**Hand-over note: small camera quadcopter**

The customer sells toys online under its own brand and wants a small camera quadcopter for first-time pilots. They plan on 50,000 a year. Everything goes out by parcel. Their returns on similar goods are mostly broken limbs, drives that have stopped, and aircraft that didn't work out of the box.

What they ask for:

- Ready to fly, with everything fitted, it stays within 320 × 320 × 70 mm and 150 g.
- It flies for seven minutes on a charge. The user swaps the battery by hand, without tools or loose leads, but can't reach the cell itself without a tool.
- At full throttle it lifts at least 1.4 times its own weight, so that a beginner can catch a sinking aircraft. It carries nothing but its camera.
- It holds its height when the pilot lets go of the sticks.
- The camera looks forward and sends a 720p picture to a phone over WiFi. The horizon has to be level without adjustment.
- The customer's handset works at 2.4 GHz. Control should reach 80 m in the open.
- Drifting into a flat wall must not bring the blades against it.
- A rotor that is caught in a curtain or by a hand must not burn out its drive.
- The pilot can find it in a dim room and tell nose from tail.
- It survives a fall of 1 m onto a hard floor.
- The user can replace whatever breaks with a small screwdriver, without soldering.

It is flown indoors and outdoors in calm, dry weather. Rain need not be considered.

Layout, materials, processes and suppliers are open.

---

## What a beginner asks of 150 g

Seven minutes on one small cell sets the drive. The fall sets the arms.

I allow 135 g with everything fitted: fuselage 24, arms 32, motors 16, rotors 14, wall guards 9, battery 25, electronics and screws 15. The specification states 120 g, but I size the lift for the heavier figure, 1.32 N.

A fall of 1 m brings 1.32 J. I take 60 N upward on one foot as the load that an arm's root should bear. That is an estimate, still to be tested.

## Main choices

| Question | Taken | Weighed | Why it loses |
|---|---|---|---|
| Drive | 128 mm propeller, geared brushed motor | Same propeller directly on the motor | Hover takes 3.6 mN m; at 0.58 mN m per ampere over 0.15 A, that is 6.4 A per motor, against 1.2 A geared |
| | | 65 mm propeller, direct | Half the diameter takes twice the power for the same lift: about 30 W, or 3.5 Wh in seven minutes from a 2.4 Wh cell |
| | | Brushless motors | 24 power transistors instead of four on a small board |
| Airframe | Four separate arms | Arms moulded with the fuselage | One broken leg scraps the airframe |
| Battery | Closed pack on blade contacts | Pouch cell on a lead behind a door | Every swap pulls on the leads |

The rotors stand on a 142.5 mm square, which leaves about 15 mm between discs. The arms lie at 42° to the cross axis and droop by 2°. With guards the aircraft measures 288 × 280 × 60 mm.

## Lift from a 3.7 V cell

The motor is a coreless 8 × 16 mm can. A 9-tooth pinion drives a 60-tooth wheel of module 0.3, a ratio of 6.67.

- **Hover:** 0.58 × (1.2 − 0.15) × 6.67 × 0.9 = 3.7 mN m; 3.6 are needed at 5,600 rpm.
- **Full throttle:** 0.58 × (1.8 − 0.15) × 6.67 × 0.9 = 5.7 mN m at 7,000 rpm, for an estimated 0.52 N per rotor. Four give 2.08 / 1.32 = 1.58 times the weight.
- **Energy:** 15 W × 7/60 h = 1.75 Wh; the 650 mAh cell holds 2.4 Wh.

Full throttle needs 3.7 V at the motor: 2.84 V of back-EMF at 46,700 rpm plus 1.8 A × 0.48 Ω. Lift therefore falls as the cell empties.

A blocked motor would draw 3.7 / 0.48 = 7.7 A. Each has a shunt, by which the processor holds it to 1.8 A and stops all four when one stalls.

## A gearbox in a 23 mm pod

The shaft is steel with a 1.97 mm journal, in two bronze bushes 14 mm apart between centres. Lift pulls the wheel's hub against the lower bush; at rest a collar sits on the upper one. End play is 0.3 mm.

Tooth force is 5.7 / 9 = 0.63 N, light enough to try plastic gears: a nylon pinion on an acetal wheel, run dry. Their wear and heat at 46,700 rpm aren't shown yet. The motor's sleeve and both bush seats belong to one moulding, the arm top, so a single tool sets the 10.38 mm centre distance. Crush ribs grip can and bushes, which spares tight bores.

The wheel reaches 0.2 mm under the motor's bearing boss. A 0.7 mm chamfer on its teeth keeps 0.24 mm clear with both end plays used up. The pinion dips into a 4.4 mm hole in the cover.

With no rain to keep out, the pod's top is open through eight windows.

## Arms that come off

Each arm is a top and a bottom shell, closed by three screws and a hook inside the leg. It pushes up into a hood of the frame. Two 2 × 8 mm screws pass through hood and roof into bosses of the bottom shell, and a spigot round each sets the arm's angle. The belly cradles the root from beneath.

The roots are cut along the battery bay, so arms come in two hands, A and B. Motors are bought in two hands to match. Arms and propellers carry one moulded pip for A and two for B.

## Battery, horizon, walls

The pack slides in from the tail onto two blades rated for 10 A; the peak is 4 × 1.8 + 0.5 = 7.7 A. A latch behind the tail is pinched to free it. Four screws close the cell in.

The camera's 10 mm square holder lies on two ledges between two cheeks of the nose, so the moulding sets the horizon.

Each guard puts a bumper 79.8 mm from its rotor axis. Its nylon tongue snaps to the pod, then one screw holds it.

## Wires and board

Four 0.6 mm wires run inside each arm, two for the motor and two for a light. Combs keep them off the seam, and they end in one plug per arm. All four sockets share one pin-out, so crossed plugs harm nothing electrically, though the wrong corner answers.

The 27 × 51.3 mm flight board carries an inertial sensor, a barometer under foam for height hold, and a 2.4 GHz radio with a 31 mm wire aerial. One transistor switches all four lights together; a second, to blink the rear pair alone, isn't in the model yet. The WiFi board hangs under the deck on foam tape and is joined to the camera by a flat cable.

## Pieces and how they are made

At 50,000 a year, and up to four per aircraft, plastic pieces are moulded. Walls are about 1.1 mm, with 0.6° of draft.

| Piece | Material | Process and its demand |
|---|---|---|
| Frame, canopy, belly | ABS | Injection moulded, straight pull |
| Nose | ABS | Injection moulded, side core for the lens hole |
| Arm tops | ABS | Injection moulded, slide for the guard's holes |
| Arm bottoms, battery case, lid | ABS | Injection moulded |
| Guards | PA6 | Injection moulded, one slide |
| Propellers | PP | Injection moulded, two hands |
| Wheel / pinion | POM / PA6 | Injection moulded, pin gate |
| Light lens | PC | Injection moulded |
| Rotor shaft | C10C steel | Cold headed, knurled, tapped, journal ground |
| Flight and light boards | FR4 | Etched and placed |
| Foam pads | Foam | Die cut |

Bought: motors, bushes, cell, connectors, switch, camera, WiFi board and 46 screws.

## Build and repair

1. Press the bushes into the arm top; add shaft, motor with pinion, and wheel.
2. Lay the wires, light and lens; close the arm.
3. Push the arms into the frame and screw them from above.
4. Fit the flight board and WiFi board, plug in, and run each motor to see that its own corner answers.
5. Fit nose, canopy, belly, propellers, guards and battery.

Changing a rear arm means four canopy, six belly and two root screws, and one plug. A front arm's 4.1 mm thick plug doesn't pass through the 3.5 mm between board and hood, so there the board comes up too, with four more screws and the other plugs. A motor sits behind a pressed-on wheel, so the complete arm is the sensible spare.

## Check against the brief

| Target | Verdict |
|---|---|
| 320 × 320 × 70 mm | Met as drawn: 288 × 280 × 60 mm; the height is to be checked again with springy feet |
| 150 g | Met as drawn: 120 g specified, 135 g by my tally with guards; to be weighed again with rings, feet and stronger roots, which together may take more than the 15 g left |
| Seven minutes | To be tested; 73% of the cell on paper, but about 85% at 150 g, since hover power grows with the weight to the power of 1.5 |
| Battery by hand, cell behind a tool | Met: pinch latch, four screws |
| Lift 1.4 times the weight | To be tested: 1.58 on paper with 3.7 V at the motors; missed late in the charge, below about 3.45 V, and at 150 g already just below 3.7 V (2.08 / 1.47 = 1.41). The motor needs a winding for a lower voltage, worked out for the end of a flight, and the arm plugs a rating above their 2 A: at 150 g each motor takes 1.8 × 3.7 = 6.7 W, which is over 2 A below 3.3 V |
| Height hold | To be tested |
| 720p, level horizon | Module meets 720p; level to be tested. The front blades cross the picture's upper corners: 63 mm ahead of the lens they are 30 mm aside and 21 mm up. That stays open: a narrower lens must be worked out, or the customer asked whether the blades may show |
| 80 m control | To be tested |
| Flat wall | Met for a light touch with the aircraft level, with 4 mm left at nose and tail; tilted or faster contact to be tested. The guards don't keep fingers out, so each must become a ring right round the disc at the blades' height, drawn in to fit the 15 mm between discs, and the blades must be shown not to injure a finger from above or below. The rings may use up the 15 g left, and will show in the picture |
| Caught rotor | To be tested; it rests on the current limit. Only pulling the battery isolates the aircraft |
| Seen in a dim room, nose from tail | Seen: four lights under the arms; from above, to be tested. Nose from tail: missed in the dark, since four lights alike tell nothing, and the blue front propellers tell only in better light. The board needs a second light switch, so that the rear pair blinks while the front pair burns steadily |
| 1 m fall | To be tested; on one foot I expect a miss, since 1.32 J at 60 N needs 22 mm of give, and a spring, whose force builds up from nothing, twice that. Only 17 mm lie under a pod, and the height allowed adds 10 mm, so besides springy feet the legs need arm roots that bear about 110 N at 150 g (2 × 1.47 J / 27 mm), to be worked out together; both may cost height and grams |
| Repair by screwdriver | Met by changing whole units, though a front arm takes sixteen screws, besides those of its guard and propeller. Rings will overhang the canopy, so all four guards must then come off first, if need be with their propellers |
| Drives that don't stop | To be tested: dry gears and motor brushes need an endurance run, over a number of flights to be agreed with the customer |
| Parcel, working out of the box | Not shown: the packaging is still to be designed and dropped, the pack needs its UN 38.3 transport test, and each finished aircraft a trial of radio, picture and hover |

## What comes next

The model that follows doesn't yet have the rings, the springy feet and stronger roots, the new motor and arm plugs, or the second light switch. All four steps hold up its release.

1. Draw the guards, legs and arm roots, settle the camera's lens with the customer, and weigh the aircraft.
2. Choose the motor and the arm plugs for that weight, measure lift on a nearly empty cell, run the drives for endurance, and try the blades on a dummy finger with a full cell.
3. Drop whole aircraft from 1 m, design the packaging and drop packed ones, and have the pack tested to UN 38.3.
4. Lay out the board for the plugs chosen and the second light switch, and try the lights in a dim room.

design.py (build123d, millimetres) builds the pieces and their assembly, and ends with product, the parts list, where each made piece names the folder of its shop programs. Its other words: bodies: what moves as one, the first standing still; joins: how the copies of a body hold; joints: a tree, each at 0 in the pose drawn; after: joints that move first; holds_by: the pair that keeps a setting, or hand, or load; stops: copies that meet at the end of a range; couples: gears, screws, belts and cables; followers: pushed along until they touch; cables: drawn only; order: each copy with the way it comes from, and how far; show: about six seconds of the product at work; comes_out: pulls right out; limbs: a latch, tab or flap that bends as part of its piece; yearly: how many are made in a year; spec: the ratings, loads, sizes and flows of such a product; drives: what moves each axis; tools: tool points with their payload; balances: it walks, flies, swims or balances. Part 1 of 2:

FILE: design.py
"""The nose points to -y."""

import functools
import math

from build123d import *


# ---------------------------------------------------------------- all mouldings
WALL = 1.1
THIN = 0.95
DRAFT, CORE_DRAFT = 0.6, 0.9
SLOPE = math.tan(math.radians(DRAFT))
SCREW_D, SCREW_HEAD, SCREW_L, BOARD_SCREW_L = 1.7, 3.2, 5, 4.5  # thread-forming pan heads
PILOT, CLEAR, BOSS, COUNTERBORE, TOWER = 1.4, 1.9, 3.6, 3.7, 5.6
UP, DOWN = (Align.CENTER, Align.CENTER, Align.MIN), (Align.CENTER, Align.CENTER, Align.MAX)

# ---------------------------------------------------------------- axes
ROTOR_PITCH = 142.5
ARM_ANGLE, ARM_DROOP = 42, 2  # to the cross axis; each rotor leans outward by the droop
ARM_Z = 28.3  # height of the arm's widest line at the rotor axis
CORNERS = [(1, -1), (-1, -1), (-1, 1), (1, 1)]  # rotors 1 to 4: A clockwise, B, A, B
BLADE_ANGLES = [-72, 80, 93, -94]  # to the arm

# ---------------------------------------------------------------- fuselage
PLAN = [(0, -58), (5.5, -57.2), (10.7, -54.6), (14.2, -49.8), (17.2, -43), (19.6, -30), (20.6, -16), (20.9, 0), (20.8, 18), (20.4, 34), (19.4, 48.5)]
TAIL_Y, TAIL_R = 54.5, 4
TAIL_ARC = (PLAN[-1][0] ** 2 / (TAIL_Y - PLAN[-1][1]) + TAIL_Y - PLAN[-1][1]) / 2
WAIST_Z = 30.7  # widest line of the side walls
NOSE_Y, NOSE_RAKE = -43, 0.08  # seam behind the nose; how its face falls back toward the chin
SKIRT = [(NOSE_Y - 1, 23.7), (-31, 21.2), (-18, 20), (60, 20)]  # lower edge of the side walls: y, z
ACROSS = (0, 0.2, 0.42, 0.64, 0.85, 1)
CANOPY = [  # y, half width, heights at the shares ACROSS of it
    (-61, 13.0, (37.3, 36.8, 35.0, 32.7, 31.2, 30.0)),
    (-55, 13.5, (39.0, 38.5, 36.6, 34.2, 32.7, 31.1)),
    (-47, 15.6, (41.1, 40.4, 38.1, 36.9, 35.1, 32.6)),
    (-38, 18.4, (43.1, 42.4, 40.3, 39.8, 38.0, 35.2)),
    (-27, 19.9, (45.1, 44.5, 43.0, 42.6, 41.2, 39.2)),
    (-14, 20.7, (47.0, 46.6, 45.5, 44.8, 43.6, 42.0)),
    (0, 20.9, (48.1, 47.8, 46.9, 45.9, 44.7, 43.4)),
    (15, 20.9, (48.4, 48.1, 47.2, 46.1, 44.9, 43.8)),
    (30, 20.6, (47.7, 47.4, 46.6, 45.6, 44.5, 43.5)),
    (44, 20.0, (46.2, 45.9, 45.2, 44.3, 43.3, 42.4)),
    (58, 19.0, (43.6, 43.4, 42.7, 41.9, 41.0, 40.0)),
]
CANOPY_WALL = (1.15, 1.2, 1.25, 1.3, 1.55, 1.85)  # measured upright
CANOPY_RIM = (1.5, 1.5, 1.5, 1.6, 2.1, 1.0)  # the seam lies so far under the skin
CANOPY_EDGE_R = 0.7
BELLY_Z = 14.6
CHIN = [(-61, 11.6, 25.5, 3.0, 21.2, 5, 10), (NOSE_Y, 12.2, 23.5, 3.2, 20.2, 5, 10)]  # y, shoulder x z, floor x z, their radii
KEEL = [CHIN[1], (-16.5, 20.6, 21.8, 15.4, BELLY_Z, 1, 2.1), *[(y, 20.6, 24.2, 15.4, BELLY_Z, 1, 2.1) for y in (8, 58)]]
LENS_Z, LENS_D, LENS_Y = 28.7, 8, -57.2
BUTTON_Y, BUTTON_D, BUTTON_NECK, BUTTON_ROOT, BUTTON_SLIT = -23.8, 8.2, 3.8, -15.5, 0.5  # the slit is widened for its steel

# inside the fuselage
SIDE_WALL = 1.3  # at the waist
DECK = (27.25, 28.35)  # under and upper face
HOOD_X, ARM_END_X, HOOD_T = 14, 14.3, 1.6  # where the sockets and the arms end; the roof over an arm
ROOT_SCREW_X, ROOT_SCREW_PITCH = 16.8, 10.4  # two screws, one behind the other, draw each arm up into its socket
ROOT_SCREW = (8, 2, 1.66, 1.6, 3.8)  # thread-forming: length, diameter, height of the head, point, head
ROOT_PILOT, ROOT_CLEAR, ROOT_BOSS = 1.6, 2.2, 4.6
SPIGOT_D, SPIGOT_H, SPIGOT_PLAY, SPIGOT_TAPER = 3.7, 1, 0.03, 5  # round each root screw; the pair clocks the arm
LEAD_EXIT, LEAD_EXIT_D = 1, 3.4  # the leads rise through arm and hood so far inboard of the screws
LEAD_LOOP = (12.7, 3.5, 7.5, 41.8)  # their slack over the board: x, radius, reach past the socket, height
SOCKET_PLAY = 0.15
COLLAR = [(-0.5, 2.3), (0.2, 1.3), (0.8, 0.85)]  # the blend round each arm's root: out from the side wall, proud of the arm
CANOPY_SCREWS = [(12.3, -38.5, 29.4), (10, 41, 36.6)]  # x, y, seat of the head
NEST, NEST_D, LEAD_IN = 0.6, BOSS + 0.2, 0.3  # how a boss sits in its mate
LUG_Z = CANOPY_SCREWS[0][2] + WALL + NEST
BELLY_SCREWS, BELLY_SEAT = [(6, -38.7), (17, 0), (17, 42)], 21.3
BELLY_INSET, BELLY_TOP, GUIDE_TOP = 1.5, 27, 21.5
CRADLE_YS = (19.5, 25.5)  # ribs under each arm's root, fore and aft
VENT_YS, VENT = range(-6, 36, 7), (6.5, 8, 1.6, 30)  # x, length, width, slant
WIFI_VENTS, WIFI_VENT = (4, 3.2), (12, 1.6)  # count and pitch; length and width
LEAD_HOLE = ((-3.5, 3.5), (-38.3, -34.6))
CAMERA_W, CAMERA_FACE, CAMERA_DEPTH, CAMERA_POCKET = 10, -53, 4.2, 3.4
WIFI, WIFI_Y, WIFI_T = (24, 14), -28, 2.6
TAPE_T, PAD_R = 0.5, 1
TAPE = (WIFI[0] - 4, WIFI[1] - 3, TAPE_T)

# ---------------------------------------------------------------- flight board and battery
BOARD_X, BOARD_Y, BOARD_Z, BOARD_T, BOARD_R = 13.5, (-33.5, 17.8), 30.8, 1, 2
BOARD_TOP = BOARD_Z + BOARD_T
BOARD_SCREWS = [(10.4, -29.8), (10.4, 14.7)]
SOCKET_X, SOCKET_YS = 8.6, {-1: -19.5, 1: 6}
PH_PITCH, PH_HOLE, PH_BODY, PH_MATED = 2, 0.75, (9.9, 4.5, 6), 8  # JST PH, 4 poles
SH_BODY, SH_MATED, WIFI_SOCKET_Y = (6, 2.9, 4.25), 6.3, -30.3  # JST SH, 4 poles
SWITCH_H, SWITCH_TRAVEL, SWITCH_PLAY = 9.5, 0.25, 0.3  # tactile switch 6 x 6
BARO_AT, FOAM = (0, -11.3), (6, 6, 4)
AERIAL_AT, AERIAL_L = (-6, 16.2), 31  # a quarter wave at 2.4 GHz
CELL = (25, 42, 8)  # size 802540
CELL_Y, PACK_FRONT, PACK_HALF, PACK_Z, PACK_PLAY = -6.2, -12.9, 13.75, (15.8, 27), 0.25
PACK_RAIL_X, PACK_LIFT, PACK_CHAMFER = 12.2, 0.1, 0.7  # rails under the deck, the play beneath them; lead-in of pack and bay
PACK_SCREWS, PACK_SEAT = [(9.8, -9.1), (9.8, 46.5)], 25.4
CONTACT_PITCH, CONTACT_Z, CONTACT_HOLE, BLADE_PLUG, BLADE_L = 5, 23.4, 1.5, (10, 4.6), 4.8
LID_Z = PACK_Z[1] - WALL
CONTACT_Y = PACK_FRONT - WALL - 0.1 - BLADE_PLUG[1] / 2
PACK_SOCKET, FUNNEL = (10, 4.6, 5), 0.6
LATCH_HALF, LATCH_Y, LATCH_SLIT, LATCH_T = 6, (37.6, 59), 0.9, 1.6
BARB_Y, BARB_HALF, BARB, BARB_PLAY = (47, 50), 3, 0.9, 0.4
LATCH_LIFT, LATCH_STOP_Y = 5.5, (52.6, 53.7)
RIDGE_YS, RIDGE = (56, 58), (1.2, 0.45)  # for finger and thumb: width and height

# ---------------------------------------------------------------- arm, about its rotor axis: x outward, z = 0 on its seam
ARM_ROWS = [(-86, 8.9, 4.4, 7.4), (-6, 5.9, 4.4, 4.5)]  # x, half width, height over and under the seam
ARM_R, ARM_LEAN = 3.2, 9  # corner radius; lean of the flanks
ARM_FLARE = [(-18, -0.06), (-15, 0.2), (-12, 0.5), (-10.2, 0.95), (-8.4, 1.9), (-6.5, 1.9)]  # the blend into the pod: x, proud of the arm
POD_R, POD_FOOT_R, POD_SHOULDER_R, RING_R = 11.6, 10.8, 11.1, 9.6
POD_BOTTOM, POD_SEAM, POD_SHOULDER, RING_TOP, BOSS_TOP = -11.5, -7.4, 6.6, 11, 12.4
LOBE_R, LOBE_TOP, LOBE_FLARE = 5.15, 10.3, 18
SPOKES, WINDOW_R, EDGE_R = 8, (4.6, 7.6), 0.4  # the windows' rims and the lobe's top are rounded
TAB_R, TAB_TOP = 12, -6.3  # the leg's root stands proud of the pod
FOOT_X, FOOT_HALF, LEG_HALF = 15.8, 3.8, 4.9
LEG_BACK, HEEL_X = [(1.4, POD_BOTTOM + 0.5), (5.2, -18.8), (7, -18.8)], 11.4  # free edge of the leg's cheeks, and where it meets the floor
LEG_R = 1.3  # at the cheeks' step and heel
SLIT_W, SLIT_Z, SLIT_ANGLES = 0.8, 4.6, (104, 180, 256)  # in the lobe
POD_ROOM_R, POD_STEP, CEILING = 9.8, 5.65, 9.3
SPLIT_X = (-9.3, -8.9)  # where the lobe's cover meets the pod, at the arm's seam and at the pod's
POD_FLOOR = POD_BOTTOM + THIN
HOOK_X, HOOK_HALF, HOOK_Z, HOOK_BITE, HOOK_NOSE = (9.55, 10.6), 1.9, -14.5, 0.5, 1.6  # snaps the cover to the pod, inside the leg
HOOK_PLAY = 0.2  # between its barb and the cover's ledge
MARK_X, MARK_D, MARK_H, MARK_PITCH = -26, 1.4, 0.35, 2.2  # one pip under each arm and blade of hand A, two for hand B
ARM_SCREWS, ARM_SEAT = [(-52, 3.9), (-52, -3.9), (-21, 0)], -2.3
ROOT_X = (ROOT_SCREW_X - ROTOR_PITCH / 2) / math.cos(math.radians(ARM_ANGLE))
ARM_TOP = ARM_ROWS[0][2]
LIGHT_X, LIGHT, LIGHT_SEAT, LIGHT_FLANGE, LIGHT_PINS = -37, (14, 5), -3.9, 1.1, 5.2
LIGHT_BOARD, LIGHT_BOARD_R, LIGHT_HOLE, LIGHT_WIRES = (15, 5.6, 0.8), 1.5, 1.3, (2.9, 0.9)
LIGHT_BOARD_Z = LIGHT_SEAT + LIGHT_FLANGE
LEAD_D, LEAD_ANGLE, LEAD_SLIT, LEAD_BEND = 0.6, 60, 1.1, 1.8  # 30 AWG
LEAD_WAY = (4.4, 1.2)  # y and z of the groove that takes a lead past the motor, above the seam
COMBS = [(-26.5, (-2.9, 2.9), 1), (-60, (0,), 3.2)]  # ribs that hold the leads off the seam: x, their notches, a notch's width

# ---------------------------------------------------------------- drive
MODULE, PINION_TEETH, GEAR_TEETH, SHIFT, BACKLASH = 0.3, 9, 60, 0.35, 0.08
MESH_PLAY = 0.03  # added to the centre distance
MOTOR_X = -MODULE * (PINION_TEETH + GEAR_TEETH) / 2 - MESH_PLAY
MOTOR_D, MOTOR_L, MOTOR_SHAFT, MOTOR_OUT, MOTOR_FACE = 8, 16, 1, 2.9, -7.8  # coreless motor 816
MOTOR_WELL = (3.4, 1)  # in its end cap, where the leads are soldered
MOTOR_BORE, MOTOR_PLAY, MOTOR_VENT = 8.44, 0.25, 4.4  # mouth of its sleeve; play between its end stops; hole under the pinion
CRADLE_RIB, SLEEVE_RIB, COVER_RIB, COVER_RIB_TOP = 25, 140, 148, -4.4  # degrees from the gear: crush ribs hold the can at both ends
GRIP, PINION_GRIP = 0.05, 0.02  # under the knurls of the two shafts, which cut in further
RIB_GRIP, RIB_D, BUSH_SEAT_D = 0.08, 0.8, 4.06  # on the crush ribs of the motor's and the bushes' seats
PINION_Z, GEAR_Z, GEAR_HUB_D, GEAR_RIM_R = (MOTOR_FACE - MOTOR_OUT, -8.3), (-10.2, -8.6), 4, 7.6
GEAR_CHAMFER = 0.7  # the teeth's upper ends pass under the motor's bearing boss when lift raises the wheel
BUSH, BUSH_ZS, BEARING_TUBE_D = (2, 4, 3), (-4.5, 9.5), 6.4
END_PLAY, JOURNAL_D, GEAR_SEAT_D = 0.3, 1.97, 1.6
GEAR_SHOULDER, COLLAR_Z, COLLAR_D = BUSH_ZS[0] - END_PLAY, BUSH_ZS[1] + BUSH[2], 4
STEM_AF, STEM_TOP, PROP_WEB = 2.8, 22, 1.2
PROP_SCREW_D, PROP_SCREW_L, PROP_THREAD = 1.6, 4, 4  # ISO 7045 M1.6 x 4
PROP_TAP_DRILL, PROP_DRILLED = 1.25, 5.2

# ---------------------------------------------------------------- propeller, in the arm's heights; hand A
PROP_BOTTOM, PROP_TOP, HUB_R, HUB_Z, TUBE_R = 13.9, 27.2, 3.8, (21.4, 23.4), 2.5
BLADE = [  # x; the camber line's leading, middle and trailing point as y, z
    (0, (-6.5, 23.9), (3.9, 21.6), (12.5, 13.6)),
    (13, (-6.5, 23.9), (3.9, 21.2), (12.5, 13.9)),
    (35, (-6.5, 23.7), (2.0, 21.9), (11.0, 16.2)),
    (66, (-6.5, 22.8), (0.0, 22.7), (9.0, 20.2)),
]
BLADE_T = (1.6, 1.5, 1.2, 0.95)  # greatest thickness at each row
BLADE_EDGE = 0.4  # the edges keep a land
AEROFOIL = [(-0.04, -0.3), (0, 0.1), (0.08, 0.66), (0.3, 1), (0.65, 0.8), (0.88, 0.45), (1, 0), (1.06, -0.28)]  # share of the chord; share of the thickness over the land's
MARK_R = 11
BLADE_PLAN = [(1, -3.5), (50, -5.1), (59, -4), (64, 0.6), (62.5, 3.3), (13, 11.6), (4, 3.6), (1, 3)]

# ---------------------------------------------------------------- guard, in the arm's frame
RAIL_ROOT, RAIL_SPLAY = (6.3, 9.4), 10
RAIL_PATH = [(0, 1.4), (46, 2.6), (64.6, 15), (None, 36)]  # run along the rail and height of its lower outer edge
RAIL_W, RAIL_H, RAIL_HEEL, RAIL_CHAMFER = 2.2, 3.4, 0.3, 1.7  # height over and under that edge; the inner face falls away beneath the chamfer
BUMPER_R, BUMPER_Z = (76.6, 79.8), (29.8, 34.2)
MOUNT_R, MOUNT_Z, BAND_X = (11.7, 16.6), (0, 4.8), 12.9
TONGUE_HALF, TONGUE_X, TONGUE_T, TONGUE_GAP = 2.9, 20.2, 1, 0.7  # the slits are widened for their steel
TONGUE_Z, BAND_TOP = MOUNT_Z[1] - TONGUE_T, 3.1  # the tongue is free of the band beneath it
LEAF_X, LEAF_Y, LEAF_FOOT = (14.4, 15.4), 1.9, (0.2, 1.2)  # two upright leaves on which the tongue rocks
PEG_D, PEG_Y, PEG_Z, PEG_TIP = 2.5, 6, 2.9, 6.6
CLAW_Y, CLAW_X, CLAW_BITE, CLAW_ROOF = 1.85, (8, 9, 11), 0.4, 5.6  # its neck; tip, catching edge and end of its notches; the window's roof
GUARD_SCREW_Z, GUARD_RIB = 1.55, (7.8, 1.7)


# ================================================================ outer bodies
def pin(d, z0, z1, at=(0, 0), draft=DRAFT):
    """A round pin or hole, d across at z0, that narrows by its draft toward z1."""
    plane = Plane((*at, z0), x_dir=(1, 0, 0), z_dir=(0, 0, z1 - z0))
    if not draft:
        return Solid.make_cylinder(d / 2, abs(z1 - z0), plane)
    return Solid.make_cone(d / 2, d / 2 - abs(z1 - z0) * math.tan(math.radians(draft)), abs(z1 - z0), plane)


def rib(xs, ys, z0, z1, draft=DRAFT, r=0):
    """A block, xs by ys at z0, that narrows by its draft toward z1."""
    with BuildPart() as block:
        with BuildSketch(Plane.XY.offset(z0)):
            with Locations((sum(xs) / 2, sum(ys) / 2)):
                Rectangle(abs(xs[1] - xs[0]), abs(ys[1] - ys[0]))
            if r:
                fillet(vertices(), r)
        extrude(amount=z1 - z0, taper=draft)
    return block.part


def slab(plane, points, half):
    """A polygon on a plane, drawn out to both sides."""
    with BuildPart() as block:
        with BuildSketch(plane):
            with BuildLine():
                Polyline(*points, close=True)
            make_face()
        extrude(amount=half, both=True)
    return block.part


def paired(places):
    """Each place, and its image across the middle."""
    return [(side * x, *rest) for x, *rest in places for side in (1, -1)]


def plan(z, inset, rake=0.0):
    """The fuselage's outline at one height."""
    half = []
    for k, (x, y) in enumerate(PLAN):
        before, after = PLAN[k - 1] if k else (-PLAN[1][0], PLAN[1][1]), PLAN[min(k + 1, len(PLAN) - 1)]
        inward = Vector(before[1] - after[1], after[0] - before[0]).normalized()
        back = rake * (WAIST_Z - z) * max(0, (NOSE_Y - 4 - y) / (NOSE_Y - 4 - PLAN[0][1]))
        half.append((x + inward.X * inset, y + inward.Y * inset + back - inset * (k == len(PLAN) - 1)))
    points = [(-x, y) for x, y in half[:0:-1]] + half
    with BuildSketch(Plane.XY.offset(z)) as outline:
        with BuildLine():
            Spline(*points)
            ThreePointArc(points[-1], (0, TAIL_Y - inset), points[0])
        make_face()
        fillet([v for v in vertices() if v.Y > 0], TAIL_R - inset)
    return outline.sketch.face().outer_wire()


@functools.cache
def prism(inset, at, lean, rake=0.0, span=(10, 52)):
    """The outline drawn upright: so far inset at the height at, and leaning outward by lean degrees."""
    return Solid.make_loft([plan(z, inset - (z - at) * math.tan(math.radians(lean)), rake) for z in span], ruled=True)


@functools.cache
def hull(inset=0.0):
    """The side walls' skin, widest at the waist."""
    return Solid.make_loft([plan(z, inset + abs(z - WAIST_Z) * SLOPE) for z in (10, WAIST_Z, 52)], ruled=True)


@functools.cache
def dome(under=(0,) * len(ACROSS), level_rim=False):
    """All that lies beneath the canopy's skin, or beneath a surface so far under it."""
    wires = []
    for y, half, heights in CANOPY:
        side = [(share * half, z - less) for share, z, less in zip(ACROSS, heights, under)]
        (x0, z0), (x1, z1) = side[-2:]
        side.append((x1 + 3, z1 - (0.3 if level_rim else 4 * (z0 - z1) / (x1 - x0))))
        points = [(-x, y, z) for x, z in side[:0:-1]] + [(x, y, z) for x, z in side]
        feet = [points[-1], (26, y, 5), (-26, y, 5), points[0]]
        wires.append(Wire([Edge.make_spline(points, parameters=list(range(len(points)))), *(Edge.make_line(a, b) for a, b in zip(feet, feet[1:]))]))
    return Solid.make_loft(wires)


def seam(lift=0.0):
    """All that lies beneath the seam of the canopy."""
    return dome(tuple(less - lift for less in CANOPY_RIM), True)


def keel(rows, inset=0.0):
    """All that lies above the underside of the fuselage."""
    wires = []
    for y, shoulder_x, shoulder_z, floor_x, floor_z, shoulder_r, floor_r in rows:
        shift = inset * math.tan(math.atan2(shoulder_z - floor_z, shoulder_x - floor_x) / 2)
        side = [(floor_x - shift, floor_z + inset), (shoulder_x - shift, shoulder_z + inset), (26, shoulder_z + inset), (26, 45)]
        with BuildSketch(Plane.XZ.offset(-y)) as section:
            Polygon(*[(-x, z) for x, z in side[::-1]], *side, align=None)
            fillet([v for v in vertices() if abs(abs(v.X) - side[0][0]) < 0.01], floor_r - inset)
            fillet([v for v in vertices() if abs(abs(v.X) - side[1][0]) < 0.01], shoulder_r + inset)
        wires.append(section.sketch.face().outer_wire())
    return Solid.make_loft(wires, ruled=True)


def arm_place(k):
    sx, sy = CORNERS[k]
    heading = math.degrees(math.atan2(sy * math.sin(math.radians(ARM_ANGLE)), sx * math.cos(math.radians(ARM_ANGLE))))
    return Pos(sx * ROTOR_PITCH / 2, sy * ROTOR_PITCH / 2, ARM_Z) * Rot(0, 0, heading) * Rot(0, ARM_DROOP, 0)


def arm_depth(x):
    """How far the arm's underside lies beneath its seam."""
    (x0, _, _, low0), (x1, _, _, low1) = ARM_ROWS
    return low0 + (low1 - low0) * (x - x0) / (x1 - x0)


@functools.cache
def beam(side, inset=0.0, past=0.0):
    """The arm above (1) or below (-1) its seam, so far inside its skin, and reaching so far past the seam."""
    wires = []
    for x, half, high, low in ARM_ROWS:
        top, lean = (high if side > 0 else low) - inset, math.tan(math.radians(ARM_LEAN))
        flank = [(half - inset, -past), (half - inset, 0)] if past else [(half - inset, 0)]
        flank = [(y + SLOPE * -z, z) for y, z in flank] + [(half - inset - top * lean, top)]
        with BuildSketch(Plane.YZ.offset(x)) as section:
            Polygon(*[(side * y, side * z) for y, z in flank + [(-y, z) for y, z in flank[::-1]]], align=None)
            fillet([v for v in vertices() if side * v.Y > top - 0.01], ARM_R - inset)
        wires.append(section.sketch.face().outer_wire())
    return Solid.make_loft(wires, ruled=True)


def swelling(side, stations):
    """A blend on one side of the arm's seam, through sections on the given planes that stand so far proud of the arm."""
    cuts = [(beam(side, -proud) & Face.make_rect(60, 60, plane)).face().outer_wire() for plane, proud in stations]
    return Solid.make_loft(cuts)


@functools.cache
def flare(side):
    return swelling(side, [(Plane.YZ.offset(x), proud) for x, proud in ARM_FLARE])


def lobe(z0, z1, r=LOBE_R):
    """The bulge round the motor, which flares into the pod."""
    flare = math.radians(LOBE_FLARE)
    touch = (MOTOR_X - r * math.sin(flare), r * math.cos(flare))
    end = (-5.8, touch[1] + (-5.8 - touch[0]) * math.tan(flare))
    with BuildPart() as bulge:
        with BuildSketch(Plane.XY.offset(z0)):
            with BuildLine():
                ThreePointArc(touch, (MOTOR_X - r, 0), (touch[0], -touch[1]))
                Polyline(touch, end, (end[0], -end[1]), (touch[0], -touch[1]))
            make_face()
        extrude(amount=abs(z1 - z0), dir=(0, 0, z1 - z0), taper=DRAFT)
    return bulge.part


@functools.cache
def pod():
    """The barrel round the gear, with its stepped ring and dished top."""
    with BuildPart() as barrel:
        with BuildSketch(Plane.XZ):
            with BuildLine():
                Polyline((0, BOSS_TOP), (0, POD_BOTTOM), (POD_FOOT_R - 0.6, POD_BOTTOM), (POD_FOOT_R - 0.1, POD_BOTTOM + 0.5), (POD_FOOT_R, POD_SEAM))
                ThreePointArc((POD_FOOT_R, POD_SEAM), (POD_R - 0.25, POD_SEAM / 2), (POD_R, 0))
                ThreePointArc((POD_R, 0), (POD_R - 0.15, 2.9), (POD_SHOULDER_R, POD_SHOULDER - 0.8))
                RadiusArc((POD_SHOULDER_R, POD_SHOULDER - 0.8), (POD_SHOULDER_R - 0.9, POD_SHOULDER), -0.95)
                Polyline((POD_SHOULDER_R - 0.9, POD_SHOULDER), (RING_R, POD_SHOULDER), (RING_R - 0.1, RING_TOP), (RING_R - 1, RING_TOP),
                         (RING_R - 1.1, LOBE_TOP + 0.1), (4.2, RING_TOP), (3.1, RING_TOP + 0.5), (2.9, BOSS_TOP), (0, BOSS_TOP))
            make_face()
        revolve(axis=Axis.Z)
    return barrel.part.rotate(Axis.Z, 180)


def floor_z(x):
    """Where the floor lies under the drooping arm."""
    return -ARM_Z / math.cos(math.radians(ARM_DROOP)) + x * math.tan(math.radians(ARM_DROOP))


LEG_ROWS = [(TAB_TOP, TAB_R - 0.06, LEG_HALF + 0.06), (POD_BOTTOM, TAB_R, LEG_HALF), (floor_z(FOOT_X) - 1, FOOT_X + 0.2, FOOT_HALF)]  # z, front, half width


def leg_body(inset=0.0, half=None):
    """The leg and its root on the pod as one solid, so far inside its face; with half, that wide throughout."""
    wires = []
    for z, front, width in LEG_ROWS:
        width, r = half or width - inset, TAB_R - inset
        corner = front - TAB_R + math.sqrt(r * r - width * width)
        with BuildLine(Plane.XY.offset(z)) as section:
            ThreePointArc((corner, -width), (front - inset, 0), (corner, width))
            Polyline((corner, width), (0, width), (0, -width), (corner, -width))
        wires.append(section.wire())
    return Solid.make_loft(wires, ruled=True)


def leg():
    """A channel that is open toward the fuselage, with stepped cheeks."""
    far, inner = FOOT_X + 2, FOOT_HALF - WALL
    with BuildPart() as channel:
        add(leg_body())
        with BuildSketch(Plane.XZ):
            Polygon((far, TAB_TOP + 1), (8, TAB_TOP + 1), (8, LEG_BACK[0][1]), *LEG_BACK, (HEEL_X, floor_z(HEEL_X)), (far, floor_z(far)), align=None)
            fillet([v for v in vertices() if round(v.X, 2) in (LEG_BACK[1][0], HEEL_X)], LEG_R)
        extrude(amount=8, both=True, mode=Mode.INTERSECT)
        room = slab(Plane.YZ, [(inner - 0.2, POD_BOTTOM - 0.01), (0.2 - inner, POD_BOTTOM - 0.01), (-inner, -30), (inner, -30)], 20)
        add(room & leg_body(1.2, LEG_HALF), mode=Mode.SUBTRACT)
    return channel.part


def blade_edges(x):
    """Where the straight leading and trailing edges lie, so far out."""
    root, lead, _, _, heel, corner, _, _ = BLADE_PLAN
    on = lambda a, b: a[1] + (b[1] - a[1]) * (x - a[0]) / (b[0] - a[0])
    return on(root, lead), min(on(corner, heel), corner[1])


def blade_body(lower, upper):
    """A loft along the blade between two of its surfaces: 1 is the back, -1 the face, 0 the camber line, None far beneath."""
    wires = []
    for (x, *camber), thick in zip(BLADE, BLADE_T):
        arc, (lead, trail) = Edge.make_three_point_arc(*camber), blade_edges(x)

        def line(side):
            points = []
            for share, full in AEROFOIL:
                y = lead + share * (trail - lead)
                rise = math.sqrt(arc.radius**2 - (y - arc.arc_center.X) ** 2)
                points.append(Vector(x, y, arc.arc_center.Y + rise + side * (BLADE_EDGE + full * (thick - BLADE_EDGE)) / 2 * arc.radius / rise))
            return points

        curve = lambda points: Edge.make_spline(points, parameters=[math.sqrt(share + 0.06) for share, _ in AEROFOIL])
        top = line(upper)
        low = [Vector(x, p.Y, 0) for p in top] if lower is None else line(lower)
        under = Edge.make_line(low[0], low[-1]) if lower is None else curve(low)
        wires.append(Wire([curve(top), Edge.make_line(top[-1], low[-1]), under, Edge.make_line(low[0], top[0])]))
    return Solid.make_loft(wires)


def blade():
    root, lead, shoulder, tip, heel, corner, waist, back = BLADE_PLAN
    with BuildPart() as wing:
        with BuildSketch(Plane.XY.offset(10)):
            with BuildLine():
                edge = Line(root, lead)
                Spline(lead, shoulder, tip, heel, tangents=[edge % 1, (-1, 0.45)])
                Polyline(heel, corner, waist, back, root)
            make_face()
            fillet(vertices().sort_by(Axis.Y)[-1], 2.5)
        extrude(amount=20)
        add(blade_body(-1, 1), mode=Mode.INTERSECT)
    return wing.part


def rail_point(run, z, aside=0.0):
    return Vector(*RAIL_ROOT, z) + Vector(run, aside).rotate(Axis.Z, RAIL_SPLAY)


def rail_path():
    root, knee, shin = (rail_point(*p) for p in RAIL_PATH[:3])
    with BuildLine() as path:
        Line(root, knee)
        bend = TangentArc(knee, shin, tangent=knee - root)
        Line(shin, shin + (bend % 1) * ((RAIL_PATH[3][1] - shin.Z) / (bend % 1).Z))
    return path.wire()


def rail():
    path, half = rail_path(), RAIL_W / 2
    with BuildPart() as bar:
        with BuildSketch(Plane(path @ 0, x_dir=Vector(0, 0, 1).cross(path % 0), z_dir=path % 0)):
            Polygon((half, 0), (half - 0.1, RAIL_H), (-half, RAIL_H), (-half, RAIL_CHAMFER), (0.1, -RAIL_HEEL), (half - RAIL_HEEL, -RAIL_HEEL), align=None)
            fillet(vertices().group_by(Axis.Y)[-1], 0.6)
        sweep(path=path)
    return bar.part


def hoop():
    """Both rails and the bumper between them, under one rounded crest."""
    (inside, outside), (low, top), bar = BUMPER_R, BUMPER_Z, rail()
    with BuildPart() as bow:
        with BuildSketch(Plane.XZ):
            Polygon((inside, low), (outside + 2, low), (outside + 2, top + 1), (inside + 0.9, top + 1), align=None)
        revolve(axis=Axis.Z)
        with BuildSketch():
            ends = [rail_point(run, 0, 0.3) for run in (50, 90)]
            Polygon(*[(p.X, -p.Y) for p in ends], *[(p.X, p.Y) for p in ends[::-1]], align=None)
        extrude(amount=2 * top, mode=Mode.INTERSECT)
        add([bar, bar.mirror(Plane.XZ)])
        with BuildSketch(Plane.XZ):
            with BuildLine():
                flank = Line((outside + 0.1, low - 2), (outside - 0.2, top - 1.2))
                crest = JernArc(flank @ 1, flank % 1, 1.25, 130)
                Polyline(crest @ 1, crest @ 1 + (crest % 1) * 20, (0, 20), (0, -1), (outside + 0.1, -1), flank @ 0)
            make_face()
        revolve(axis=Axis.Z, mode=Mode.INTERSECT)
    return bow.part


def hub():
    with BuildPart() as boss:
        with BuildSketch(Plane.XZ):
            with BuildLine():
                Polyline((2.3, PROP_TOP), (0, PROP_TOP), (0, PROP_BOTTOM), (TUBE_R - 0.05, PROP_BOTTOM), (TUBE_R + 0.05, 19.4), (3, 19.6), (3.05, HUB_Z[0] - 0.2), (HUB_R - 0.03, HUB_Z[0]), (HUB_R, HUB_Z[1]))
                TangentArc((HUB_R, HUB_Z[1]), (2.3, PROP_TOP), tangent=(-SLOPE, 1))
            make_face()
        revolve(axis=Axis.Z)
    return boss.part


# ================================================================ fuselage
def nest(z, at, way=1):
    """The seat for the tip of a boss, with its lead-in."""
    return [pin(NEST_D, z, z + 2 * way, at, 0), pin(NEST_D + LEAD_IN, z + NEST * way, z + (NEST - LEAD_IN) * way, at, 27)]


def beyond_hood(side):
    return slab(Plane.XZ, [(side * (HOOD_X - 0.2), 15), (side * 40, 15), (side * 40, 45), (side * (HOOD_X + 0.25), 45)], 60)


def arm_socket(k, wall=0.0, more=0.0):
    """The room for an arm's root, open downward; with wall, the hood over it, whose roof is thicker by more."""
    return (arm_place(k) * Pos(0, 0, more - SOCKET_PLAY) * beam(1, -SOCKET_PLAY - wall, 14)) & beyond_hood(CORNERS[k][0])


def hand_of(k):
    return -CORNERS[k][0] * CORNERS[k][1]


def root_screws(hand):
    """In the arm's frame; they stand in a line along the fuselage."""
    return [tuple(Vector(ROOT_X, 0) + Vector(0, side * ROOT_SCREW_PITCH / 2).rotate(Axis.Z, hand * ARM_ANGLE))[:2] for side in (1, -1)]


def lead_exit(hand):
    """A notch through the roofs of arm and hood, open toward the board, in the arm's frame."""
    r = LEAD_EXIT_D / 2
    return Pos(ROOT_X - LEAD_EXIT, 0, 0) * Rot(0, 0, hand * ARM_ANGLE) * rib((-6, r), (-r, r), ARM_TOP + HOOD_T + 0.3, ARM_TOP - WALL - 0.5, 2.6, r - 0.2)


def collar(k):
    """Blends the side wall into an arm."""
    sx, sy = CORNERS[k]
    crossings = [max(hull().find_intersection_points(Axis((0, sy * y, WAIST_Z), (sx, 0, 0))), key=lambda hit: sx * hit[0].X)[0] for y in (14, 37)]
    along = (crossings[1] - crossings[0]).normalized()
    wall = Plane((crossings[0] + crossings[1]) / 2, x_dir=along, z_dir=along.cross(Vector(0, 0, sx * sy)))
    stations = [(Plane(arm_place(k).inverse() * wall.offset(out).location), proud) for out, proud in COLLAR]
    return [arm_place(k) * swelling(side, stations) for side in (1, -1)]


def plug_pocket():
    """The battery plug's way down through the deck, and that of its blades."""
    (wide, deep), blades, span = BLADE_PLUG, CONTACT_PITCH / 2 + 0.8, (DECK[1] + 0.5, CONTACT_Z - 3)
    return [rib((-wide / 2 - 0.2, wide / 2 + 0.2), (CONTACT_Y - deep / 2 - 0.11, CONTACT_Y + deep / 2 + 0.11), *span),
            rib((-blades, blades), (CONTACT_Y, CONTACT_Y + deep / 2 + BLADE_L + 0.4), *span)]


def bay_lead_in(inset, z, rise):
    """Chamfers the roof or the floor of the battery bay along the tail."""
    edge, bay = TAIL_ARC - inset, PACK_HALF + PACK_PLAY
    with BuildPart() as funnel:
        with BuildSketch(Plane.XZ):
            Polygon((edge - 1.4, z), (edge + 1.4, z + 2 * rise), (edge + 1.4, z - rise), (edge - 1.4, z - rise), align=None)
        revolve(axis=Axis.Z)
    return (Pos(0, TAIL_Y - TAIL_ARC, 0) * funnel.part) & rib((-bay, bay), (44, 60), 10, 30, 0)


def button_slit():
    with BuildPart() as slit:
        with BuildSketch(Plane.XY.offset(40)):
            for grow, mode in ((BUTTON_SLIT, Mode.ADD), (0, Mode.SUBTRACT)):
                with Locations((0, BUTTON_Y)):
                    Circle(BUTTON_D / 2 + grow, mode=mode)
                    Rectangle(BUTTON_NECK + 2 * grow, BUTTON_ROOT - BUTTON_Y + (0 if grow else 1), align=(Align.CENTER, Align.MIN), mode=mode)
        extrude(amount=12)
    return slit.part


def make_canopy():
    inside, room = dome(tuple(t / 2 for t in CANOPY_WALL)), dome(CANOPY_WALL)
    with BuildPart() as canopy:
        add(dome() & prism(-0.1, WAIST_Z, -DRAFT))
        fillet(faces().sort_by(Axis.Z)[-1].edges(), CANOPY_EDGE_R)
        add(seam(), mode=Mode.SUBTRACT)
        add(room & prism(WALL, 40, -DRAFT), mode=Mode.SUBTRACT)
        for x, y, seat in paired(CANOPY_SCREWS):
            boss = pin(BOSS + 0.2, seat + 14, seat + WALL, (x, y))
            if y < 0:  # a gusset holds the nose's lug down
                boss += rib((x - 0.6, x + 0.6), (y - 2.9, y + 2.9), seat + 14, LUG_Z + WALL)
            add(boss & inside)
            add(pin(PILOT, seat + WALL, seat + 14, (x, y)) & room, mode=Mode.SUBTRACT)
        head = (arm_place(0) * Pos(*root_screws(hand_of(0))[1], ARM_TOP + HOOD_T)).position
        for at in paired([(head.X, head.Y)]):  # room over the foremost root screws
            add(pin(ROOT_SCREW[4] + 0.6, head.Z, 45, at) & dome((CANOPY_WALL[2],) * len(ACROSS)), mode=Mode.SUBTRACT)
        neck = rib((-BUTTON_NECK / 2 - 0.2, BUTTON_NECK / 2 + 0.2), (BUTTON_Y + 3.5, BUTTON_ROOT + 1), 40, 50, 0)
        add(dome((THIN,) * len(ACROSS)) & neck, mode=Mode.SUBTRACT)  # thinned where it bends
        add(button_slit(), mode=Mode.SUBTRACT)
        add(pin(2, 48, BOARD_TOP + SWITCH_H + SWITCH_PLAY, (0, BUTTON_Y)) & inside)  # stem over the switch
        with BuildPart(mode=Mode.PRIVATE) as dish:  # the ring and bar of the power sign, sunk into the button
            with BuildSketch(Plane.XY.offset(40)):
                with Locations((0, BUTTON_Y)):
                    Circle(2.7)
                    Circle(2, mode=Mode.SUBTRACT)
                with Locations((0, BUTTON_Y + 2)):
                    Rectangle(2.4, 3, mode=Mode.SUBTRACT)
                    Rectangle(0.7, 3.4)
            extrude(amount=12)
        add(dish.part - dome((0.2,) * len(ACROSS)), mode=Mode.SUBTRACT)
    return canopy.part


def make_frame():
    under, upper = DECK
    bay = PACK_HALF + PACK_PLAY
    with BuildPart() as frame:
        add(hull() & seam())
        add(slab(Plane.YZ, [(NOSE_Y + 0.1, SKIRT[0][1] - 0.2), *SKIRT[1:], (60, 55), (NOSE_Y + 0.26, 55), (NOSE_Y, WAIST_Z)], 30), mode=Mode.INTERSECT)
        add(prism(SIDE_WALL, WAIST_Z, DRAFT, span=(upper, 55)), mode=Mode.SUBTRACT)
        add(prism(SIDE_WALL, under, -DRAFT, span=(12, under)), mode=Mode.SUBTRACT)
        add(rib((-bay - 0.15, bay + 0.15), (46, 60), 15, under), mode=Mode.SUBTRACT)  # mouth of the battery bay
        add(bay_lead_in(0, under, PACK_CHAMFER), mode=Mode.SUBTRACT)
        above_deck = hull(SIDE_WALL / 2) & rib((-30, 30), (-60, 60), under, 50, 0)
        for k in range(4):
            arm, screws = arm_place(k), root_screws(hand_of(k))
            add([half & seam(-0.05) for half in collar(k)])
            add(arm_socket(k, WALL, HOOD_T - WALL) & above_deck)
            add(arm_socket(k), mode=Mode.SUBTRACT)
            add(arm * lead_exit(hand_of(k)), mode=Mode.SUBTRACT)
            for at in screws:
                add(arm * pin(SPIGOT_D, ARM_TOP + 0.1, ARM_TOP - SPIGOT_H, at, SPIGOT_TAPER))
                add(arm * pin(ROOT_CLEAR + 0.3, ARM_TOP + HOOD_T + 0.1, ARM_TOP - SPIGOT_H - 0.1, at, 2.6), mode=Mode.SUBTRACT)
                add(arm * pin(ROOT_SCREW[4] + 0.8, ARM_TOP + HOOD_T + 6, ARM_TOP + HOOD_T, at, 2.6), mode=Mode.SUBTRACT)
        for x, y, seat in paired(CANOPY_SCREWS):
            add(pin(TOWER + 0.5, upper, seat + WALL + NEST, (x, y)))
            add(pin(COUNTERBORE + 0.2, under, seat, (x, y)), mode=Mode.SUBTRACT)
            add(pin(CLEAR, seat, seat + WALL, (x, y), 0), mode=Mode.SUBTRACT)
            add(nest(seat + WALL, (x, y)), mode=Mode.SUBTRACT)
        for x, y in paired(BELLY_SCREWS):
            if abs(x) > bay:
                add(rib((x - math.copysign(BOSS / 2, x), 1.5 * x), (y - BOSS / 2, y + BOSS / 2), under, BELLY_SEAT + WALL, r=1.7) & hull(0.6))
            else:
                add(pin(BOSS, under, BELLY_SEAT + WALL, (x, y)))
            add(pin(PILOT, BELLY_SEAT + WALL, under, (x, y)), mode=Mode.SUBTRACT)
        for x, y in paired(BOARD_SCREWS):
            add(pin(BOSS, upper, BOARD_Z, (x, y)))
            add(pin(PILOT, BOARD_Z, under - 0.1, (x, y)), mode=Mode.SUBTRACT)
        add(pin(2.4, upper, BOARD_Z, (0, BUTTON_Y)))  # takes the finger's force under the switch
        half, (front, back) = BLADE_PLUG[0] / 2 + 0.1, (CONTACT_Y + side * (BLADE_PLUG[1] / 2 + 0.03) for side in (-1, 1))
        add(rib((-half - WALL - 0.1, half + WALL + 0.1), (front - WALL, PACK_FRONT - 0.5), under, CONTACT_Z - 2))  # a pocket backs the battery plug both ways
        for side in (1, -1):
            add(rib((side * 3, side * 9.5), (back + 0.02, PACK_FRONT), under, CONTACT_Z - 2))  # the pack stops here
            add(rib((side * 8.4, side * 9.5), (front - WALL, back + 0.5), under, CONTACT_Z - 2))
            add(slab(Plane.YZ.offset(side * PACK_RAIL_X), [(PACK_FRONT, under), (PACK_FRONT, PACK_Z[1] + PACK_LIFT), (47, PACK_Z[1] + PACK_LIFT), (49, under)], 0.5))
        add(plug_pocket(), mode=Mode.SUBTRACT)
        add(rib(*LEAD_HOLE, under, upper, 0, 1.5), mode=Mode.SUBTRACT)  # for the WiFi lead
    return frame.part


def saddle(k, less=0.0):
    return arm_place(k) * Pos(0, 0, 0.1) * beam(-1, -0.1 - less, 6)


def belly_notch(x, y, more=0.0):
    """Room in the belly's rim for a boss of the frame."""
    return rib((x - math.copysign(2.1 + more, x), 1.5 * x), (y - 2.1 - more, y + 2.1 + more), 30, BELLY_SEAT + WALL - more)


def belly_pocket(x, y, more=0.0):
    """The recess for a screw's head; at the sides it is open outward."""
    r = COUNTERBORE / 2 + 0.1 + more
    if abs(x) < PACK_HALF:
        return pin(2 * r, 12, BELLY_SEAT + more, (x, y))
    return rib((x - math.copysign(r, x), 1.5 * x), (y - r, y + r), 12, BELLY_SEAT + more, r=r - 0.1)


def bay_mouth(more=0.0):
    bay = PACK_HALF + PACK_PLAY + more
    return rib((-bay - 0.15, bay + 0.15), (44, 60), 30, BELLY_Z + WALL - more)


@functools.cache
def belly_body(inset=0.0):
    return prism(BELLY_INSET + inset, BELLY_TOP, DRAFT) & keel([(NOSE_Y - 0.5, *KEEL[0][1:]), *KEEL[1:]], inset)


def belly_extent():
    return slab(Plane.YZ, [(NOSE_Y + 0.2, 12), (60, 12), (60, BELLY_TOP), (NOSE_Y + 0.05, BELLY_TOP)], 30)

def make_belly():
    """Closes the battery bay from beneath"""
    bay, inside = PACK_HALF + PACK_PLAY, belly_body(WALL / 2)
    with BuildPart() as belly:
        add(belly_body())
        add(belly_extent(), mode=Mode.INTERSECT)
        add(belly_body(WALL), mode=Mode.SUBTRACT)
        for side in (1, -1):  # battery guides
            add(rib((side * bay, side * (bay + 1.3)), (PACK_FRONT - 2, 46), BELLY_Z, GUIDE_TOP) & inside)
        for x, y in paired(BELLY_SCREWS):
            r = TOWER / 2 + 0.05
            pad = pin(2 * r + 0.1, 15, BELLY_SEAT + WALL, (x, y)) if abs(x) < bay else rib((math.copysign(bay + 0.2, x), 1.5 * x), (y - r - 0.4, y + r + 0.4), 15, BELLY_SEAT + WALL)
            add(pad & inside)
            add(belly_pocket(x, y), mode=Mode.SUBTRACT)
            add(pin(CLEAR, BELLY_SEAT, BELLY_SEAT + WALL, (x, y), 0), mode=Mode.SUBTRACT)
            if abs(x) > bay:
                add([belly_notch(x, y), rib((x, 1.5 * x), (y - CLEAR / 2, y + CLEAR / 2), BELLY_SEAT, BELLY_SEAT + WALL, 0)], mode=Mode.SUBTRACT)
        for k, (sx, sy) in enumerate(CORNERS):
            for y in CRADLE_YS:
                add(rib((sx * (bay + 0.6), sx * 22), (sy * y - 0.7, sy * y + 0.7), BELLY_Z, BELLY_TOP - 2) & inside)
            add(saddle(k), mode=Mode.SUBTRACT)
        for x, y, _ in paired(CANOPY_SCREWS):  # a driver reaches the canopy's screws with the belly on
            add(pin(COUNTERBORE + 0.2, 12, BELLY_TOP, (x, y)), mode=Mode.SUBTRACT)
        add([bay_mouth(), bay_lead_in(BELLY_INSET, BELLY_Z + WALL, -PACK_CHAMFER)], mode=Mode.SUBTRACT)
        x, length, width, slant = VENT
        with BuildSketch(Plane.XY.offset(BELLY_Z - 1)):
            with Locations(*[Location((side * x, y), side * slant) for side in (1, -1) for y in VENT_YS]):
                SlotOverall(length, width)
            with Locations((0, BARB_Y[0] - 0.3)):  # the latch's window
                Rectangle(2 * (BARB_HALF + BARB_PLAY), BARB_Y[1] - BARB_Y[0] + 0.3 + BARB_PLAY, align=(Align.CENTER, Align.MIN))
        extrude(amount=WALL + 1.5, mode=Mode.SUBTRACT)
        with BuildSketch(Plane.XY.offset(BELLY_Z - 1)):  # air for the WiFi board
            with Locations((0, WIFI_Y + 1)):
                with GridLocations(WIFI_VENTS[1], 0, WIFI_VENTS[0], 1):
                    SlotOverall(*WIFI_VENT, rotation=90)
        extrude(amount=8, mode=Mode.SUBTRACT)
    return belly.part


@functools.cache
def nose_body(inset=0.0):
    return prism(inset, WAIST_Z, DRAFT, NOSE_RAKE) & keel([CHIN[0], (NOSE_Y + 1, *CHIN[1][1:])], inset)


def lens_hole(z0=-70):
    return Solid.make_cylinder(LENS_D / 2 + 0.1, CAMERA_FACE - 1.5 - z0, Plane((0, z0, LENS_Z), x_dir=(1, 0, 0), z_dir=(0, 1, 0)))


def behind_nose():
    return slab(Plane.YZ, [(NOSE_Y - 0.2, 15), (-30, 15), (-30, 46), (NOSE_Y + 0.15, 46)], 30)


def make_nose():
    inside = nose_body(WALL / 2)
    lug_x, lug_y, _ = CANOPY_SCREWS[0]
    with BuildPart() as nose:
        add(nose_body() & seam())
        add(nose_body(WALL), mode=Mode.SUBTRACT)
        for side in (1, -1):
            add(rib((side * (LENS_D / 2 + 0.2), side * (LENS_D / 2 + 1.6)), (-60, CAMERA_FACE + 0.13), 18, LENS_Z + 3.8) & inside)  # the camera's seat
            pocket = (-60, CAMERA_FACE + CAMERA_POCKET)  # its square holder lies on two ledges between two cheeks, which keep its horizon level
            add(rib((side * (LENS_D / 2 - 0.2), side * (CAMERA_W / 2 + 0.6)), pocket, 18, LENS_Z - CAMERA_W / 2) & inside)
            add(rib((side * CAMERA_W / 2, side * (CAMERA_W / 2 + 1.3)), pocket, 18, LENS_Z + 3, r=0.6) & inside)
            add(rib((side * (lug_x - TOWER / 2), side * 22), (NOSE_Y - 1.4, NOSE_Y + 0.9), 18, LUG_Z + WALL) & inside)
        add(behind_nose(), mode=Mode.SUBTRACT)
        with BuildSketch(Plane.XY.offset(LUG_Z)):  # lugs, trapped between frame and canopy
            with Locations(*paired([(lug_x, lug_y)])):
                Circle(TOWER / 2 + 0.1)
                Rectangle(TOWER - 0.6, lug_y - NOSE_Y + 0.6, align=(Align.CENTER, Align.MAX))
                Circle(BOSS / 2 + 0.07, mode=Mode.SUBTRACT)
        extrude(amount=WALL)
        add(lens_hole(), mode=Mode.SUBTRACT)
    return nose.part


# ================================================================ battery
def pack_body(inset, z0, z1):
    half = PACK_HALF - inset
    return rib((-half, half), (PACK_FRONT + inset, 60), z1, z0, r=1.6 - inset) & prism(0.2 + inset, PACK_Z[1], DRAFT)


def socket_notch(more=0.0):
    half = PACK_SOCKET[0] / 2 + 0.1 + more
    return rib((-half, half), (PACK_FRONT - 1, PACK_FRONT + 2), LID_Z, LID_Z - PACK_SOCKET[2] - more)


def pack_chamfer(z, rise):
    return slab(Plane.YZ, [(PACK_FRONT - PACK_CHAMFER, z + 2 * rise), (PACK_FRONT - PACK_CHAMFER, z - rise), (PACK_FRONT + 2 * PACK_CHAMFER, z - rise)], 20)


def latch_way(more=0.0):
    """Frees the latch from the floor and the tail of the case."""
    half = LATCH_HALF + LATCH_SLIT + more
    return rib((-half - 0.1, half + 0.1), (LATCH_Y[0] - 0.12 - more, LATCH_Y[1] + 3), LID_Z, PACK_Z[0] - 0.1)


def ridges(z, way):
    return [rib((1 - LATCH_HALF, LATCH_HALF - 1), (y - RIDGE[0] / 2, y + RIDGE[0] / 2), z, z + way * RIDGE[1], 30) for y in RIDGE_YS]


def make_battery_case():
    bottom, top = PACK_Z[0], LID_Z
    floor, wide, back = bottom + THIN, PACK_SOCKET[0] / 2, PACK_FRONT + PACK_SOCKET[1]
    with BuildPart() as case:
        add(pack_body(0, bottom, top))
        add(pack_body(THIN, floor, top), mode=Mode.SUBTRACT)
        add(rib((-1, 1), (PACK_FRONT + 0.5, back + 0.5), floor, top - PACK_SOCKET[2]))  # carries the socket
        for x in (-wide - 0.3, 0, wide + 0.3):  # and backs it
            add(rib((x - 1, x + 1), (back - 0.05, back + 1.1), floor, top - 1))
        add([socket_notch(), pack_chamfer(bottom, PACK_CHAMFER), latch_way()], mode=Mode.SUBTRACT)
        add(rib((0.5 - PACK_HALF, PACK_HALF - 0.5), (LATCH_Y[0] - 1.2, LATCH_Y[0]), floor, top))  # shuts the cell in, and roots the latch
        with BuildSketch(Plane.XY.offset(bottom)):  # the latch, which is pinched against the lid's tab
            with Locations((0, LATCH_Y[0] - 0.5)):
                Rectangle(2 * LATCH_HALF, LATCH_Y[1] - LATCH_Y[0] + 0.5, align=(Align.CENTER, Align.MIN))
            fillet(vertices().group_by(Axis.Y)[-1], 1)
        extrude(amount=LATCH_T)
        add(slab(Plane.YZ, [(BARB_Y[0], bottom), (BARB_Y[1] - 0.6, bottom - BARB), (BARB_Y[1], bottom - BARB), (BARB_Y[1], bottom)], BARB_HALF))
        add(ridges(bottom, -1))
        for at in paired(PACK_SCREWS):
            add(pin(BOSS + 0.15, floor, PACK_SEAT - WALL, at))
            add(pin(PILOT, PACK_SEAT - WALL, floor, at), mode=Mode.SUBTRACT)
    return case.part


def make_battery_lid():
    top, half = PACK_Z[1], LATCH_HALF + LATCH_SLIT - 0.1
    lifted = PACK_Z[0] + LATCH_T + (LATCH_STOP_Y[1] - LATCH_Y[0]) * math.tan(math.radians(LATCH_LIFT))
    with BuildPart() as lid:
        add(pack_body(0, LID_Z, top))
        add(pack_chamfer(top, -PACK_CHAMFER), mode=Mode.SUBTRACT)
        add(rib((-half, half), (LATCH_STOP_Y[0] - 3, LATCH_Y[1] + 0.3), LID_Z, top, 0, 1.5))  # the tab to pull it by
        add(ridges(top, 1))
        add(rib((-half, half), LATCH_STOP_Y, LID_Z, lifted))  # closes the tail, and keeps the latch from being overbent
        for side in (1, -1):
            add(slab(Plane.YZ.offset(side * (LATCH_HALF - 2)), [(LATCH_STOP_Y[1] - 0.3, LID_Z), (LATCH_Y[1] - 0.5, LID_Z), (LATCH_STOP_Y[1] - 0.3, LID_Z - 3)], 0.5))
        for at in paired(PACK_SCREWS):
            add(pin(TOWER, LID_Z, PACK_SEAT - WALL - NEST, at))
            add(pin(COUNTERBORE, top, PACK_SEAT, at), mode=Mode.SUBTRACT)
            add(pin(CLEAR, PACK_SEAT, PACK_SEAT - WALL, at, 0), mode=Mode.SUBTRACT)
            add(nest(PACK_SEAT - WALL, at, -1), mode=Mode.SUBTRACT)
    return lid.part


def make_cell():
    wide, long, thick = CELL
    with BuildPart() as cell:
        with Locations((0, (long + 3) / 2, 0)):
            Box(wide, long - 3, thick, align=UP)
        fillet(edges().filter_by(Axis.Y), 2.2)
        with Locations((0, 1.5, thick - 2.4)):  # protection board under its tape
            Box(wide - 6, 3, 4)
    return cell.part


def make_battery_socket():
    wide, deep, high = PACK_SOCKET
    with BuildPart() as socket:
        Box(wide, deep, high, align=(Align.CENTER, Align.MIN, Align.CENTER))
        with Locations((0, THIN + 0.05, 0)):
            Box(wide + 2.6, deep - THIN - 0.05, high, align=(Align.CENTER, Align.MIN, Align.CENTER))
        with Locations(*paired([(CONTACT_PITCH / 2, 0, 0)])):
            Box(0.64, 2 * (deep - 0.6), 3.4, mode=Mode.SUBTRACT)
        with BuildSketch(Plane.XZ):  # funnels catch the blades
            with Locations(*paired([(CONTACT_PITCH / 2, 0)])):
                Rectangle(0.6 + 2 * FUNNEL, 3.2 + 2 * FUNNEL)
        extrude(amount=-1, taper=math.degrees(math.atan(FUNNEL)), mode=Mode.SUBTRACT)
    return socket.part


def make_battery_plug():
    """Origin: under the board, between its pins."""
    wide, deep = BLADE_PLUG
    drop = BOARD_Z - CONTACT_Z
    with BuildPart() as plug:
        Box(wide, deep, drop + 2.5, align=DOWN)
        with Locations(*paired([(CONTACT_PITCH / 2, deep / 2, -drop)])):
            Box(0.6, BLADE_L, 3, align=(Align.CENTER, Align.MIN, Align.CENTER))
        chamfer(edges().group_by(Axis.Y)[-1], 0.2)
        with Locations(*paired([(CONTACT_PITCH / 2, 0, 0)])):
            Cylinder(CONTACT_HOLE / 2 - 0.1, BOARD_T + 0.8, align=UP)
    return plug.part


def pad(length, width, thick):
    with BuildPart() as foam:
        with BuildSketch():
            RectangleRounded(length, width, PAD_R)
        extrude(amount=thick)
    return foam.part


def make_foam_tape():
    return pad(*TAPE)


def make_barometer_foam():
    return pad(*FOAM)


# ================================================================ electronics
def socket_at(k):
    sx, sy = CORNERS[k]
    return sx * SOCKET_X, SOCKET_YS[sy]


def make_flight_board():
    with BuildPart() as board:
        with BuildSketch():
            with Locations((0, sum(BOARD_Y) / 2)):
                RectangleRounded(2 * BOARD_X, BOARD_Y[1] - BOARD_Y[0], BOARD_R)
            with Locations(*paired(BOARD_SCREWS)):
                Circle(CLEAR / 2, mode=Mode.SUBTRACT)
            with Locations(*[socket_at(k) for k in range(4)]):
                with GridLocations(0, PH_PITCH, 1, 4):
                    Circle(PH_HOLE / 2, mode=Mode.SUBTRACT)
            with Locations(*paired([(CONTACT_PITCH / 2, CONTACT_Y)])):
                Circle(CONTACT_HOLE / 2, mode=Mode.SUBTRACT)
        extrude(amount=BOARD_T)
    return board.part


def make_light_board():
    length, width, thick = LIGHT_BOARD
    with BuildPart() as board:
        with BuildSketch():
            RectangleRounded(length, width, LIGHT_BOARD_R)
            with Locations(*paired([(LIGHT_PINS, 0)])):
                Circle(LIGHT_HOLE / 2, mode=Mode.SUBTRACT)
        extrude(amount=thick)
    return board.part


def header(body, pins):
    """A shrouded socket with a keyway in one long side."""
    length, width, high = body
    with BuildPart() as socket:
        Box(length, width, high, align=UP)
        with Locations((0, 0, 1.2)):
            Box(length - 1, width - 1, high, align=UP, mode=Mode.SUBTRACT)
        with Locations((0, width / 2, 2)):
            Box(length / 3, 1.2, high, align=UP, mode=Mode.SUBTRACT)
        if pins:
            with GridLocations(PH_PITCH, 0, 4, 1):
                Box(0.5, 0.5, BOARD_T + 1.2, align=DOWN)
    return socket.part


def housing(body, mated):
    length, width, high = body
    with BuildPart() as plug:
        with Locations((0, 0, 1.2)):
            Box(length - 1, width - 1 + GRIP, mated - 1.2, align=UP)
        with Locations((0, 0, high + 0.6)):
            Box(length, width - 0.4, mated - high - 0.6, align=UP)
        with Locations((0, width / 2 - 0.5, 2.2)):
            Box(length / 3 - 0.2, 0.9, high - 1.5, align=UP)
    return plug.part


def make_arm_socket():
    return header(PH_BODY, True)


def make_arm_plug():
    return housing(PH_BODY, PH_MATED)


def make_wifi_socket():
    return header(SH_BODY, False)


def make_wifi_plug():
    return housing(SH_BODY, SH_MATED)


def make_switch_body():
    with BuildPart() as body:
        Box(6, 6, 3.5, align=UP)
        with GridLocations(7.4, 4.5, 2, 2):
            Box(1.6, 0.7, 0.3, align=UP)
        with Locations((0, 0, 2.2)):
            Cylinder(1.85, 2, align=UP, mode=Mode.SUBTRACT)
    return body.part


def make_switch_button():
    with BuildPart() as button:
        with Locations((0, 0, SWITCH_H)):
            Cylinder(1.75, SWITCH_H - 2.7, align=DOWN)
        chamfer(edges().group_by(Axis.Z)[-1], 0.15)
    return button.part


def make_wifi_board():
    """Hangs from the top of its shield can."""
    with BuildPart() as module:
        Box(*TAPE[:2], WIFI_T - 0.8, align=DOWN)
        with Locations((0, 0, 0.8 - WIFI_T)):
            Box(*WIFI, 0.8, align=DOWN)
        with Locations((0, 2 - WIFI[1] / 2, -WIFI_T)):  # socket of the camera's flat cable
            Box(8, 4, 1, align=DOWN)
    return module.part


def make_camera():
    """Looks along +z from the face of its holder."""
    reach = CAMERA_FACE - LENS_Y
    with BuildPart() as camera:
        Box(CAMERA_W, CAMERA_W, CAMERA_DEPTH, align=DOWN)
        Cylinder(LENS_D / 2, reach, align=UP)
        chamfer(edges().group_by(Axis.Z)[-1], 0.3)
        with Locations((0, 0, reach)):
            Cylinder(LENS_D / 2 - 0.7, 0.9, align=DOWN, mode=Mode.SUBTRACT)
    return camera.part
